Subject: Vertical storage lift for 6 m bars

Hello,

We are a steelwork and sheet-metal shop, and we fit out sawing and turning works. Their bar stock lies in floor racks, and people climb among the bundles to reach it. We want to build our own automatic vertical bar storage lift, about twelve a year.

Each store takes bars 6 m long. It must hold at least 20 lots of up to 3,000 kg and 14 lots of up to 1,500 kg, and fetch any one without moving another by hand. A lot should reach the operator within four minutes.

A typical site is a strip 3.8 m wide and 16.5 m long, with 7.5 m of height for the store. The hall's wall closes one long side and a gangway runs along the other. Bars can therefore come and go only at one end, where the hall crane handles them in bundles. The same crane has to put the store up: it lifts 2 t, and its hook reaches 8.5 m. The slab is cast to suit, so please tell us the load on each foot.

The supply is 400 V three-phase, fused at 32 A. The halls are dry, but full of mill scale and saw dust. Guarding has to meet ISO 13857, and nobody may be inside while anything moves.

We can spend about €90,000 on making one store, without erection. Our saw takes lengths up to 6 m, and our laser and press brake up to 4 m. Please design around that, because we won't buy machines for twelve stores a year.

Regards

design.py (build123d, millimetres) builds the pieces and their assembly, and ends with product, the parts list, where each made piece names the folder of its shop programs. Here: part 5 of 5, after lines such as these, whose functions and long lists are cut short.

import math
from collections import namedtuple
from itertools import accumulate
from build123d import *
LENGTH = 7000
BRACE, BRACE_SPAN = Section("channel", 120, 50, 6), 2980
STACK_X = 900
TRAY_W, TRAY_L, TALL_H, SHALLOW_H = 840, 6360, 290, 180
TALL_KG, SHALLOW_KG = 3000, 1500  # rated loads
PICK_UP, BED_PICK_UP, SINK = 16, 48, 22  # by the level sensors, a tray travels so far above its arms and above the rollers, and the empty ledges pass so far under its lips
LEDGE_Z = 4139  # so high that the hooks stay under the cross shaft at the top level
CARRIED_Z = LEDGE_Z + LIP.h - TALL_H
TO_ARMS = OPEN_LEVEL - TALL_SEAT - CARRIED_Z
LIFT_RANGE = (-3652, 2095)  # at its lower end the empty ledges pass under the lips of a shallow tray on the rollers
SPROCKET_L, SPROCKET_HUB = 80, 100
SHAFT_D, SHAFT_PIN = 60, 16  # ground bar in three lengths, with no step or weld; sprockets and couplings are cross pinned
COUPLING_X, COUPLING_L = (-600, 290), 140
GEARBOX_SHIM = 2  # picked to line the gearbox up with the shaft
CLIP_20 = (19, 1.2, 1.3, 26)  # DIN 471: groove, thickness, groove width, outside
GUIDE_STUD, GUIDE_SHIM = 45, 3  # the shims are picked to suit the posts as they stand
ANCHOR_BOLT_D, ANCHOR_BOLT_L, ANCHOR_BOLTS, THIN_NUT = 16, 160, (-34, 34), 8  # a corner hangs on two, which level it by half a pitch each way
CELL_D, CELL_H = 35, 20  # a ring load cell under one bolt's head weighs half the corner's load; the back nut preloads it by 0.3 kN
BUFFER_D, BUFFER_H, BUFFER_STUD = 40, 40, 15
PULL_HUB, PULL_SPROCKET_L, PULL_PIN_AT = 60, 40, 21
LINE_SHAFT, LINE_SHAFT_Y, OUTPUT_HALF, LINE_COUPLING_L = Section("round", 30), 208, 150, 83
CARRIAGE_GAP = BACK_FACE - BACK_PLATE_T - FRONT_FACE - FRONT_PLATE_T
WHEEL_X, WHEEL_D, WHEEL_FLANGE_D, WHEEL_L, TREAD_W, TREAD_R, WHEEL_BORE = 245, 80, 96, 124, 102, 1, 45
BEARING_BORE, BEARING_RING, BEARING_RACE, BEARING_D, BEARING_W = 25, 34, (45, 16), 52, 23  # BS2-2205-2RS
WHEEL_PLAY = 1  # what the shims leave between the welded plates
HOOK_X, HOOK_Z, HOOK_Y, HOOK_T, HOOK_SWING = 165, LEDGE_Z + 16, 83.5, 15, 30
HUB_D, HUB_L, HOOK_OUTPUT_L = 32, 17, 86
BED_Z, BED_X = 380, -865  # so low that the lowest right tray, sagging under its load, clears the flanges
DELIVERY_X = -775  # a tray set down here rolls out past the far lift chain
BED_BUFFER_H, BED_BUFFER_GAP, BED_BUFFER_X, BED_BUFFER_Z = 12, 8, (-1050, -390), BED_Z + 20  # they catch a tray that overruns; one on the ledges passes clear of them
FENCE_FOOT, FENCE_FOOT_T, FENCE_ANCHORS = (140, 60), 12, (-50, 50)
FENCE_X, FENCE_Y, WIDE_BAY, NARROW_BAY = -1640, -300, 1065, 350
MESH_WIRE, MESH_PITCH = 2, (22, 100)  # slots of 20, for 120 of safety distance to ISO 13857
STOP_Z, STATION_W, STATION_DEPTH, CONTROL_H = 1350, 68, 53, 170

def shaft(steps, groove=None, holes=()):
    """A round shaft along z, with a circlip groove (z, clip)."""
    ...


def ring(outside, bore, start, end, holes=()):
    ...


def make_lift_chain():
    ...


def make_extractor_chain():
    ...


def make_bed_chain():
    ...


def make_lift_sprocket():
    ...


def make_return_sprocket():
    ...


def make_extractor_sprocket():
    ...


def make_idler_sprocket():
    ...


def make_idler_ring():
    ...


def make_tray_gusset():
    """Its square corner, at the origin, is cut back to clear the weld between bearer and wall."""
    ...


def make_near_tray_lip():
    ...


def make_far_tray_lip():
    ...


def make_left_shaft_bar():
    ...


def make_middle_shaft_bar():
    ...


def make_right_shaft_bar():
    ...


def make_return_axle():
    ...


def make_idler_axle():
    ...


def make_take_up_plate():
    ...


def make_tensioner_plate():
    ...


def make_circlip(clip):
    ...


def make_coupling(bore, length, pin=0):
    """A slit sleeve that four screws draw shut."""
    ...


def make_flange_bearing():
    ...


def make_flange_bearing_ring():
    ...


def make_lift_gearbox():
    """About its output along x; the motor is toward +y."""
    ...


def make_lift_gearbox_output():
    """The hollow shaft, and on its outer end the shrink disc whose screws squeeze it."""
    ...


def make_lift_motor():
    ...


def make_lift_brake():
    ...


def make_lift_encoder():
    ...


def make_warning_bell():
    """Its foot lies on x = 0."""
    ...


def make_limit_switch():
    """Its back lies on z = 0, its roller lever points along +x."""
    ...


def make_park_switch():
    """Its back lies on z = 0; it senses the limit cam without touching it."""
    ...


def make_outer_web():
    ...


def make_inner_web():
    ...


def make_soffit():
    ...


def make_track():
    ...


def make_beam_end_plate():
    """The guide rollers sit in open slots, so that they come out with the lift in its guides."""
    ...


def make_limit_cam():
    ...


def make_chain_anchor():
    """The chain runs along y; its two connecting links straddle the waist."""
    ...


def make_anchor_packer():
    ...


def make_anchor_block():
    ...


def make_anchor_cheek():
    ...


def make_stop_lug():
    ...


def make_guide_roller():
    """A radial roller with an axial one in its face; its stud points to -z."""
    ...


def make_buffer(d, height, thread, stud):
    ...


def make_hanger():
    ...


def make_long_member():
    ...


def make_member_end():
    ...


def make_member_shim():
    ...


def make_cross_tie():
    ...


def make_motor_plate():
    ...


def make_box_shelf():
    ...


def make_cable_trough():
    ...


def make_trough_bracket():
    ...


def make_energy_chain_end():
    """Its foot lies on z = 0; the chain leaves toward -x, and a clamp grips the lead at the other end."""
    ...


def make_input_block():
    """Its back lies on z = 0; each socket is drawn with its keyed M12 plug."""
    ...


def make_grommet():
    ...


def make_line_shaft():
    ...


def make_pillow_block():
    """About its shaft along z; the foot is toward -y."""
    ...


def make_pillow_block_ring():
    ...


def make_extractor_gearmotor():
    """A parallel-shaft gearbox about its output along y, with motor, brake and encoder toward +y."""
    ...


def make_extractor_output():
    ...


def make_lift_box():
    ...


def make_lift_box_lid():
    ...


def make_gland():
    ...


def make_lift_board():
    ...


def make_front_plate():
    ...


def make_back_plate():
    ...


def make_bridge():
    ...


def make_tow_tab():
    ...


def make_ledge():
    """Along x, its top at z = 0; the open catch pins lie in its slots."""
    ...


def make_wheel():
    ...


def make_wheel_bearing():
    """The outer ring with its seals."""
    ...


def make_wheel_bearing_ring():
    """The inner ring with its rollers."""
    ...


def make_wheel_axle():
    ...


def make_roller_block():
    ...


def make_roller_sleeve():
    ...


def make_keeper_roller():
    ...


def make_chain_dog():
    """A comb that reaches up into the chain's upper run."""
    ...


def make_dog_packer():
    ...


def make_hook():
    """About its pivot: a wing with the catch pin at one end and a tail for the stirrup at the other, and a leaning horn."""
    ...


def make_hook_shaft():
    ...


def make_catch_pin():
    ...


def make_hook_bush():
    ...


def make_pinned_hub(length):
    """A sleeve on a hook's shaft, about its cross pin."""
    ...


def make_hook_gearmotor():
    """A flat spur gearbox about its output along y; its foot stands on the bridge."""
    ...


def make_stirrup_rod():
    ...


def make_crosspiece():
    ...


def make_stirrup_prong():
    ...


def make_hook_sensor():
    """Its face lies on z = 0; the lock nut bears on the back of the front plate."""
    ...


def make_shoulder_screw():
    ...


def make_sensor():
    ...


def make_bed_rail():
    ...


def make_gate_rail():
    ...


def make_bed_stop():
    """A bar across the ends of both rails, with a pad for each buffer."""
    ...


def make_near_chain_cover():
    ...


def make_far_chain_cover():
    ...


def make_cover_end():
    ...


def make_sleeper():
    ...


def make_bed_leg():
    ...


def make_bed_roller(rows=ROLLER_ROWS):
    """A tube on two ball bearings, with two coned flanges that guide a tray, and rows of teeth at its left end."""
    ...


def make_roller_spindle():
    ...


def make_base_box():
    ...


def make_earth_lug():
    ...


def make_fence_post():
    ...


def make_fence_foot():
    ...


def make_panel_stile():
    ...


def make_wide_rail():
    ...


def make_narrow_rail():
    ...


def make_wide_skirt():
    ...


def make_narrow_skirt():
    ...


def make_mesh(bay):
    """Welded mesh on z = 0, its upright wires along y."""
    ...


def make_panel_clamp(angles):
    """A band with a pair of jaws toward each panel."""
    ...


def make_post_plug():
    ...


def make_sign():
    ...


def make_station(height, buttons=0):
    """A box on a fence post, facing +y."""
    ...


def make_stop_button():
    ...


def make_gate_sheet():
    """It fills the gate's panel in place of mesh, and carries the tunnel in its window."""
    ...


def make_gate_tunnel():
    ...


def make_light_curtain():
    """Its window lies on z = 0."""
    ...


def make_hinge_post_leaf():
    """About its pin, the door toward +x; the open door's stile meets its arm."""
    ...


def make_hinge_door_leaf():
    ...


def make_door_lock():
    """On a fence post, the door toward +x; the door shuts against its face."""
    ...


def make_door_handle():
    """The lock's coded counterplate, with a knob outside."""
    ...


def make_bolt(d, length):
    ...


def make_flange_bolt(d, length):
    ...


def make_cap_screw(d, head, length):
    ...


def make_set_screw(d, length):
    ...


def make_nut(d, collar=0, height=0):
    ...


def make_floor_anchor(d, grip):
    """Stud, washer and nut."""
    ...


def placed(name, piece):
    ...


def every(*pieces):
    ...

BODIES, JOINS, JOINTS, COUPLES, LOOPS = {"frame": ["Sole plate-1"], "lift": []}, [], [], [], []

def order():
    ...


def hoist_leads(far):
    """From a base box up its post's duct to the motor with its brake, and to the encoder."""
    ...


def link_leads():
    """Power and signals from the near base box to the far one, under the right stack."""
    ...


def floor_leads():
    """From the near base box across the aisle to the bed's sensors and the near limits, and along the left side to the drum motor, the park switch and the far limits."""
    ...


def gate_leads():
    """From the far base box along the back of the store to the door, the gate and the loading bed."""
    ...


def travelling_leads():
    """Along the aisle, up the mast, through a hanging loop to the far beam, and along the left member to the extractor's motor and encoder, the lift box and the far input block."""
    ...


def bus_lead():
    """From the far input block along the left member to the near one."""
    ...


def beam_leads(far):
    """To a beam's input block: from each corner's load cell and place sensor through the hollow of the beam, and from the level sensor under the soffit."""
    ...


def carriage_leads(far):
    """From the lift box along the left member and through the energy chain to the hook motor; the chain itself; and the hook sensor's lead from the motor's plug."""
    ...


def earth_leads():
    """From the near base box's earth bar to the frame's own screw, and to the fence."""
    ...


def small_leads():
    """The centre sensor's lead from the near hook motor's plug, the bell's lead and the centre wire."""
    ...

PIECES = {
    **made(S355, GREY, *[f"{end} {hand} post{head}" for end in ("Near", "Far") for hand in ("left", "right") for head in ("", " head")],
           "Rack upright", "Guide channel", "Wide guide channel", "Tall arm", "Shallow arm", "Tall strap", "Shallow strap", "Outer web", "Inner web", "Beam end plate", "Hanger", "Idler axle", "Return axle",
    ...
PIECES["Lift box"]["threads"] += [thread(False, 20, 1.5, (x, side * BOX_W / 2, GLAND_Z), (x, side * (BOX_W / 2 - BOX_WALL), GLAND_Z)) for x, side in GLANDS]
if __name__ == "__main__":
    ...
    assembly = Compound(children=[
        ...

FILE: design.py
        *placed("Tray gusset", make_tray_gusset()),  # Tray gusset
        *placed("Near tray lip", make_near_tray_lip()),  # Near tray lip
        *placed("Far tray lip", make_far_tray_lip()),  # Far tray lip
        *placed("Left shaft bar", make_left_shaft_bar()),  # Left shaft bar
        *placed("Middle shaft bar", make_middle_shaft_bar()),  # Middle shaft bar
        *placed("Right shaft bar", make_right_shaft_bar()),  # Right shaft bar
        *placed("Shaft coupling", make_coupling(SHAFT_D, COUPLING_L, SHAFT_PIN)),  # Shaft coupling
        *placed("Lift sprocket", make_lift_sprocket()),  # Lift sprocket
        *placed("Shaft pin", shaft([(SHAFT_PIN, SPROCKET_HUB)])),  # Shaft pin
        *placed("Flange bearing", make_flange_bearing()),  # Flange bearing
        *placed("Flange bearing ring", make_flange_bearing_ring()),  # Flange bearing ring
        *placed("Flange bearing set screw", make_set_screw(10, 10)),  # Flange bearing set screw
        *placed("Flange bearing bolt", make_bolt(20, 40)),  # Flange bearing bolt
        *placed("Lift gearbox", make_lift_gearbox()),  # Lift gearbox
        *placed("Lift gearbox output", make_lift_gearbox_output()),  # Lift gearbox output
        *placed("Lift motor", make_lift_motor()),  # Lift motor
        *placed("Lift brake", make_lift_brake()),  # Lift brake
        *placed("Lift encoder", make_lift_encoder()),  # Lift encoder
        *placed("Gearbox bolt", make_bolt(12, 35)),  # Gearbox bolt
        *placed("Gearbox shim", ring(30, 13, 0, GEARBOX_SHIM)),  # Gearbox shim
        *placed("Take up plate", make_take_up_plate()),  # Take up plate
        *placed("Take up bolt", make_flange_bolt(12, 25)),  # Take up bolt
        *placed("Return axle", make_return_axle()),  # Return axle
        *placed("Return sprocket", make_return_sprocket()),  # Return sprocket
        *placed("Return sprocket ring", make_idler_ring()),  # Return sprocket ring
        *placed("Return circlip", make_circlip(CLIP_20)),  # Return circlip
        *placed("Lift chain", make_lift_chain()),  # Lift chain
        *placed("Warning bell", make_warning_bell()),  # Warning bell
        *placed("Bell bolt", make_bolt(8, 20)),  # Bell bolt
        *placed("Limit switch", make_limit_switch()),  # Limit switch
        *placed("Park switch", make_park_switch()),  # Park switch
        *placed("Switch screw", make_cap_screw(5, 8.5, 40)),  # Switch screw
        *placed("Outer web", make_outer_web()),  # Outer web
        *placed("Inner web", make_inner_web()),  # Inner web
        *placed("Soffit", make_soffit()),  # Soffit
        *placed("Track", make_track()),  # Track
        *placed("Beam end plate", make_beam_end_plate()),  # Beam end plate
        *placed("Limit cam", make_limit_cam()),  # Limit cam
        *placed("Stop lug", make_stop_lug()),  # Stop lug
        *placed("Hanger", make_hanger()),  # Hanger
        *placed("Cable trough", make_cable_trough()),  # Cable trough
        *placed("Trough bracket", make_trough_bracket()),  # Trough bracket
        *placed("Fixed chain end", make_energy_chain_end()),  # Fixed chain end
        *placed("Fixed end screw", make_cap_screw(5, 8.5, 10)),  # Fixed end screw
        *placed("Anchor block", make_anchor_block()),  # Anchor block
        *placed("Anchor cheek", make_anchor_cheek()),  # Anchor cheek
        *placed("Chain anchor", make_chain_anchor()),  # Chain anchor
        *placed("Anchor packer", make_anchor_packer()),  # Anchor packer
        *placed("Anchor bolt", make_bolt(ANCHOR_BOLT_D, ANCHOR_BOLT_L)),  # Anchor bolt
        *placed("Anchor lock nut", make_nut(ANCHOR_BOLT_D, height=THIN_NUT)),  # Anchor lock nut
        *placed("Anchor back nut", make_nut(ANCHOR_BOLT_D, height=THIN_NUT)),  # Anchor back nut
        *placed("Load cell", ring(CELL_D, ANCHOR_BOLT_D + 1, 0, CELL_H)),  # Load cell
        *placed("Level sensor", make_sensor()),  # Level sensor
        *placed("Level sensor screw", make_cap_screw(4, 7, 25)),  # Level sensor screw
        *placed("Place sensor", make_sensor()),  # Place sensor
        *placed("Place sensor screw", make_cap_screw(4, 7, 25)),  # Place sensor screw
        *placed("Input block", make_input_block()),  # Input block
        *placed("Input block screw", make_cap_screw(4, 7, 30)),  # Input block screw
        *placed("Grommet", make_grommet()),  # Grommet
        *placed("Guide roller shim", ring(40, 20, 0, GUIDE_SHIM)),  # Guide roller shim
        *placed("Guide roller", make_guide_roller()),  # Guide roller
        *placed("Guide roller nut", make_nut(20, collar=6)),  # Guide roller nut
        *placed("End stop", make_buffer(BUFFER_D, BUFFER_H, 8, BUFFER_STUD)),  # End stop
        *placed("Long member", make_long_member()),  # Long member
        *placed("Member end", make_member_end()),  # Member end
        *placed("Member shim", make_member_shim()),  # Member shim
        *placed("Member bolt", make_bolt(16, 70)),  # Member bolt
        *placed("Cross tie", make_cross_tie()),  # Cross tie
        *placed("Motor plate", make_motor_plate()),  # Motor plate
        *placed("Box shelf", make_box_shelf()),  # Box shelf
        *placed("Extractor gearmotor", make_extractor_gearmotor()),  # Extractor gearmotor
        *placed("Extractor output", make_extractor_output()),  # Extractor output
        *placed("Extractor motor bolt", make_bolt(12, 30)),  # Extractor motor bolt
        *placed("Line shaft", make_line_shaft()),  # Line shaft
        *placed("Line coupling", make_coupling(LINE_SHAFT.w, LINE_COUPLING_L)),  # Line coupling
        *placed("Pillow block", make_pillow_block()),  # Pillow block
        *placed("Pillow block ring", make_pillow_block_ring()),  # Pillow block ring
        *placed("Pillow block set screw", make_set_screw(6, 6)),  # Pillow block set screw
        *placed("Pillow block bolt", make_bolt(14, 35)),  # Pillow block bolt
        *placed("Extractor sprocket", make_extractor_sprocket()),  # Extractor sprocket
        *placed("Sprocket pin", ring(8, 5, -PULL_HUB / 2, PULL_HUB / 2)),  # Sprocket pin
        *placed("Idler axle", make_idler_axle()),  # Idler axle
        *placed("Tensioner plate", make_tensioner_plate()),  # Tensioner plate
        *placed("Tensioner bolt", make_flange_bolt(8, 16)),  # Tensioner bolt
        *placed("Idler sprocket", make_idler_sprocket()),  # Idler sprocket
        *placed("Idler sprocket ring", make_idler_ring()),  # Idler sprocket ring
        *placed("Idler circlip", make_circlip(CLIP_20)),  # Idler circlip
        *placed("Extractor chain", make_extractor_chain()),  # Extractor chain
        *placed("Lift box", make_lift_box()),  # Lift box
        *placed("Lift box lid", make_lift_box_lid()),  # Lift box lid
        *placed("Lift box bolt", make_bolt(6, 12)),  # Lift box bolt
        *placed("Gland", make_gland()),  # Gland
        *placed("Lift board", make_lift_board()),  # Lift board
        *placed("Board screw", make_cap_screw(3, 5.5, 8)),  # Board screw
        *placed("Front plate", make_front_plate()),  # Front plate
        *placed("Back plate", make_back_plate()),  # Back plate
        *placed("Bridge", make_bridge()),  # Bridge
        *placed("Ledge", make_ledge()),  # Ledge
        *placed("Tow tab", make_tow_tab()),  # Tow tab
        *placed("Moving chain end", make_energy_chain_end()),  # Moving chain end
        *placed("Moving end screw", make_cap_screw(5, 8.5, 10)),  # Moving end screw
        *placed("Wheel", make_wheel()),  # Wheel
        *placed("Wheel bearing", make_wheel_bearing()),  # Wheel bearing
        *placed("Wheel bearing ring", make_wheel_bearing_ring()),  # Wheel bearing ring
        *placed("Wheel shim", ring(32, BEARING_BORE, 0, (CARRIAGE_GAP - WHEEL_L - WHEEL_PLAY) / 2)),  # Wheel shim
        *placed("Wheel axle", make_wheel_axle()),  # Wheel axle
        *placed("Axle set screw", make_set_screw(8, 16)),  # Axle set screw
        *placed("Roller block", make_roller_block()),  # Roller block
        *placed("Roller block bolt", make_bolt(12, 35)),  # Roller block bolt
        *placed("Roller sleeve", make_roller_sleeve()),  # Roller sleeve
        *placed("Keeper roller", make_keeper_roller()),  # Keeper roller
        *placed("Chain dog", make_chain_dog()),  # Chain dog
        *placed("Dog packer", make_dog_packer()),  # Dog packer
        *placed("Dog bolt", make_bolt(8, 40)),  # Dog bolt
        *placed("Chain guard bolt", make_bolt(8, 40)),  # Chain guard bolt
        *placed("Hook bush", make_hook_bush()),  # Hook bush
        *placed("Hook", make_hook()),  # Hook
        *placed("Hook shaft", make_hook_shaft()),  # Hook shaft
        *placed("Catch pin", make_catch_pin()),  # Catch pin
        *placed("Hook gearmotor", make_hook_gearmotor()),  # Hook gearmotor
        *placed("Hook output", make_pinned_hub(HOOK_OUTPUT_L)),  # Hook output
        *placed("Hook collar", make_pinned_hub(HUB_L)),  # Hook collar
        *placed("Hook cross pin", ring(6, 3.6, -HUB_D / 2, HUB_D / 2)),  # Hook cross pin
        *placed("Hook motor bolt", make_bolt(6, 16)),  # Hook motor bolt
        *placed("Stirrup rod", make_stirrup_rod()),  # Stirrup rod
        *placed("Crosspiece", make_crosspiece()),  # Crosspiece
        *placed("Stirrup prong", make_stirrup_prong()),  # Stirrup prong
        *placed("Shoulder screw", make_shoulder_screw()),  # Shoulder screw
        *placed("Hook sensor", make_hook_sensor()),  # Hook sensor
        *placed("Sensor", make_sensor()),  # Sensor
        *placed("Sensor screw", make_cap_screw(4, 7, 25)),  # Sensor screw
        *placed("Sleeper", make_sleeper()),  # Sleeper
        *placed("Bed anchor", make_floor_anchor(10, BRACE.wall)),  # Bed anchor
        *placed("Bed leg", make_bed_leg()),  # Bed leg
        *placed("Bed rail", make_bed_rail()),  # Bed rail
        *placed("Gate rail", make_gate_rail()),  # Gate rail
        *placed("Bed roller", make_bed_roller()),  # Bed roller
        *placed("Roller spindle", make_roller_spindle()),  # Roller spindle
        *placed("Drum motor shell", make_bed_roller()),  # Drum motor shell
        *placed("Drum motor spindle", make_roller_spindle()),  # Drum motor spindle
        *placed("Gate roller", make_bed_roller(rows=())),  # Gate roller
        *placed("Gate spindle", make_roller_spindle()),  # Gate spindle
        *placed("Spindle bolt", make_bolt(12, 25)),  # Spindle bolt
        *placed("Bed chain", make_bed_chain()),  # Bed chain
        *placed("Near chain cover", make_near_chain_cover()),  # Near chain cover
        *placed("Far chain cover", make_far_chain_cover()),  # Far chain cover
        *placed("Cover end", make_cover_end()),  # Cover end
        *placed("Cover bolt", make_bolt(6, 12)),  # Cover bolt
        *placed("Bed stop", make_bed_stop()),  # Bed stop
        *placed("Bed buffer", make_buffer(BUFFER_D, BED_BUFFER_H, 8, BUFFER_STUD)),  # Bed buffer
        *placed("Bed sensor", make_sensor()),  # Bed sensor
        *placed("Bed sensor screw", make_cap_screw(4, 7, 25)),  # Bed sensor screw
        *placed("Base box", make_base_box()),  # Base box
        *placed("Base box bolt", make_bolt(8, 20)),  # Base box bolt
        *placed("Earth lug", make_earth_lug()),  # Earth lug
        *placed("Earth screw", make_bolt(8, 16)),  # Earth screw
        *placed("Fence post", make_fence_post()),  # Fence post
        *placed("Fence foot", make_fence_foot()),  # Fence foot
        *placed("Fence anchor", make_floor_anchor(10, FENCE_FOOT_T)),  # Fence anchor
        *placed("Post plug", make_post_plug()),  # Post plug
        *placed("End clamp", make_panel_clamp([0])),  # End clamp
        *placed("Line clamp", make_panel_clamp([0, 180])),  # Line clamp
        *placed("Corner clamp", make_panel_clamp([0, 90])),  # Corner clamp
        *placed("Panel stile", make_panel_stile()),  # Panel stile
        *placed("Wide rail", make_wide_rail()),  # Wide rail
        *placed("Narrow rail", make_narrow_rail()),  # Narrow rail
        *placed("Wide skirt", make_wide_skirt()),  # Wide skirt
        *placed("Narrow skirt", make_narrow_skirt()),  # Narrow skirt
        *placed("Wide mesh", make_mesh(WIDE_BAY)),  # Wide mesh
        *placed("Narrow mesh", make_mesh(NARROW_BAY)),  # Narrow mesh
        *placed("Sign", make_sign()),  # Sign
        *placed("Sign bolt", make_bolt(6, 12)),  # Sign bolt
        *placed("Sign spacer", ring(18, 6.4, 0, MESH_WIRE)),  # Sign spacer
        *placed("Sign washer", ring(35, 6.4, 0, 2)),  # Sign washer
        *placed("Sign nut", make_nut(6)),  # Sign nut
        *placed("Gate sheet", make_gate_sheet()),  # Gate sheet
        *placed("Gate tunnel", make_gate_tunnel()),  # Gate tunnel
        *placed("Light curtain", make_light_curtain()),  # Light curtain
        *placed("Curtain screw", make_cap_screw(4, 7, 30)),  # Curtain screw
        *placed("Muting sensor", make_sensor()),  # Muting sensor
        *placed("Height sensor", make_sensor()),  # Height sensor
        *placed("Gate sensor screw", make_cap_screw(4, 7, 20)),  # Gate sensor screw
        *placed("Stop station", make_station(STATION_W)),  # Stop station
        *placed("Stop button", make_stop_button()),  # Stop button
        *placed("Control station", make_station(CONTROL_H, buttons=4)),  # Control station
        *placed("Hinge post leaf", make_hinge_post_leaf()),  # Hinge post leaf
        *placed("Hinge door leaf", make_hinge_door_leaf()),  # Hinge door leaf
        *placed("Door lock", make_door_lock()),  # Door lock
        *placed("Door handle", make_door_handle()),  # Door handle
    ])

    OPEN, SHUT = ({"near hooks": angle, "far hooks": angle} for angle in (HOOK_SWING, 0))
    TO_BED = BED_Z - CARRIED_Z
    product = {
        "name": "Twin-stack vertical bar storage lift",
        "yearly": 12,
        "pieces": PIECES,
        "order": order(),
        "bodies": BODIES,
        # Welds are MAG, butt welds and the trays' lips with full penetration; the trays' rails are stitched on, the upper ones 40 in every 100, the lower 40 in every 300; the mesh is resistance welded.
        # Screws of the lift, the carriages and all drives go in with thread locker, which isn't listed as a join
        "joins": JOINS,  # spring pins, grooved pins and post plugs are sold oversize and drawn as fitted
        "joints": [*JOINTS, {
            "name": "tray", "type": "slide", "on": "near carriage", "moves": "tray", "at": [0, LENGTH / 2, LEDGE_Z], "axis": [1, 0, 0],
            "range": [0, STACK_X], "after": {"lift": TO_ARMS, **OPEN}, "comes_out": True, "lifts_off": True}],
        "couples": COUPLES,
        "loops": LOOPS,
        "drives": [  # the lift's rating is that of both gear motors, which run in step: 2 x 2000 N m at a radius of 71 mm, less the chains' losses
            {"joint": "lift", "by": ["Lift gearbox-1", "Lift gearbox output-1"], "rated": 50000, "peak": 75000, "speed": 133, "brake": True},
            {"joint": "extractor", "by": ["Extractor gearmotor-1", "Extractor output-1"], "rated": 3400, "peak": 5500, "speed": 267, "brake": True},
            {"joint": "near hooks", "by": ["Hook gearmotor-1", "Hook output-1"], "rated": 25, "peak": 40, "speed": 36, "brake": True},
            {"joint": "far hooks", "by": ["Hook gearmotor-2", "Hook output-2"], "rated": 25, "peak": 40, "speed": 36, "brake": True},
            {"joint": "delivery", "by": ["Drum motor spindle-1", "Drum motor shell-1"], "rated": 45, "peak": 80, "speed": 192, "brake": True},
            {"joint": "loading", "by": ["Drum motor spindle-2", "Drum motor shell-2"], "rated": 45, "peak": 80, "speed": 192, "brake": True},
        ],

        "tools": [{"on": BODIES["tray"][0], "at": [0, LENGTH / 2, CARRIED_Z + TALL_H / 2], "payload_kg": TALL_KG}],
        # Supply: the cabinet (isolator, inverters, PLC, safety controller, 24 V unit) stands apart; its cables end at the near base box, which earths frame and fence and feeds the far one.
        #   400 V 3~, fused at 32 A: two inverters of 16 A peak with braking resistors for the lift, one of 5 A peak for the extractor, one of 3 A peak for both drum motors; all with safe torque off.
        #   24 V DC, 10 A: brake relays, sensors, input blocks, light curtain, door lock and bell; 4 A of it through the safety controller to the lift board.
        # Lift motors (8.2 A each), their brakes and the bell: inverters, brake relays and a PLC output, 4G2.5 + 4 x 1, 14 mm, in the ducts.
        # Lift encoders: the inverters, which keep both ends in step, 4 x 2 x 0.25 screened, 8 mm, in the ducts.
        # Extractor motor (2.6 A) and brake: inverter and brake relay, 4G1.5 + 2 x 0.75, 12 mm; its encoder: 8 mm; both in the hanging loop.
        # Lift board: 24 V, hook commands and all signals of the carriages, 2 x 1.5 + 14 x 0.25, 10 mm, in the hanging loop, to J1.
        # Hook motors (2 A peak), brakes and encoders: U1, Q1 and J2 (near), U2, Q2 and J3 (far) of the lift board, 10 x 0.5, 8 mm, in the energy chains.
        # Hook and centre sensors: PLC inputs through J2 and J3, on 4 mm leads from the hook motors' plugs. A tray travels only with the hooks of both ends seen shut.
        # Input blocks, one on each beam: 24 V and fieldbus, 7 mm, in the hanging loop and on along the left member. Each takes, on 4 mm leads:
        #   its level sensor, by which each hoist stops at its own mark whatever the chains stretch, and skew over 10 stops both;
        #   two place sensors, which refuse a place that is taken, and slow the extractor to 30 mm/s as a tray's edge passes them, 75 before the end of the stroke;
        #   two load cells, which stop both hoists at a slack or broken chain, and at 110% of the tray's rating.
        # Drum motors (0.6 A each) and brakes: inverter and brake relay, 7G0.5, on the floor. A bed's first sensor slows the tray to 15 mm/s; its second stops it short of the buffers, with its lips over the ledges' grooves.
        # Height sensors in the tunnel: PLC inputs; they tell shallow trays from tall ones, and send back a load that stands 5 over the rim.
        # Safety controller, two channels, leads of 6 and 7 mm on the floor. Both stop buttons, the door lock and the light curtain cut all drives and drop all brakes.
        #   The final limits of either hoist cut both hoists. The door unlocks only at standstill; reset is outside, at the control station.
        #   The curtain is muted only while the four muting sensors are covered in turn and the park switch sees the lift; meanwhile a second output keeps lift, extractor
        #   and hooks off, the muting lamp burns, and the rollers run only while a button of the control station is held.
        "cables": [*[cable for far in (0, 1) for cable in (*hoist_leads(far), *beam_leads(far), *carriage_leads(far))],
                   *link_leads(), *floor_leads(), *gate_leads(), *travelling_leads(), bus_lead(), *earth_leads(), *small_leads()],
        "show": [
            {"move": {"lift": TO_ARMS + PICK_UP}, "seconds": 0.3},
            {"move": {"extractor": STACK_X}, "seconds": 0.8},
            {"move": {"lift": TO_ARMS, **OPEN}, "seconds": 0.3},
            {"move": {"extractor": 0, "tray": STACK_X}, "seconds": 0.7},
            {"move": {"extractor": STACK_X, "tray": 0}, "seconds": 0.7},
            {"move": {"lift": TO_ARMS + PICK_UP, **SHUT}, "seconds": 0.3},
            {"move": {"extractor": 0}, "seconds": 0.8},
            {"move": {"lift": TO_BED + BED_PICK_UP, "delivery": 720, "loading": 720}, "seconds": 2},
            {"move": {"extractor": DELIVERY_X}, "seconds": 0.8},
            {"move": {"lift": TO_BED, **OPEN}, "seconds": 0.3},
        ],
        "stands": False,
        "mounted": every("Sole plate", "Post anchor", "Sleeper", "Bed anchor", "Fence foot", "Fence anchor"),  # anchored to the hall's floor
        "carries": [{"on": pans, "newtons": round(9.81 * kg)}
                    for pans, kg in ((BODIES["tray"][:2], TALL_KG), (every("Tall pan")[:2], TALL_KG), (every("Shallow pan")[-2:], SHALLOW_KG))],
        "spec": {
            "grams": 15540000,
            "size": [None, None, 6660],
            "volts": 400,
            "watts": 9600,
            "work": [{"drive": "lift", "by": "motor", "out": "lift", "travel": LIFT_RANGE[1] - LIFT_RANGE[0], "newtons": 9.81 * TALL_KG, "rated": 50000},
                     {"drive": "extractor", "by": "motor", "out": "far extractor", "travel": 2 * STACK_X, "newtons": 1000, "rated": 3400}],
        },
    }
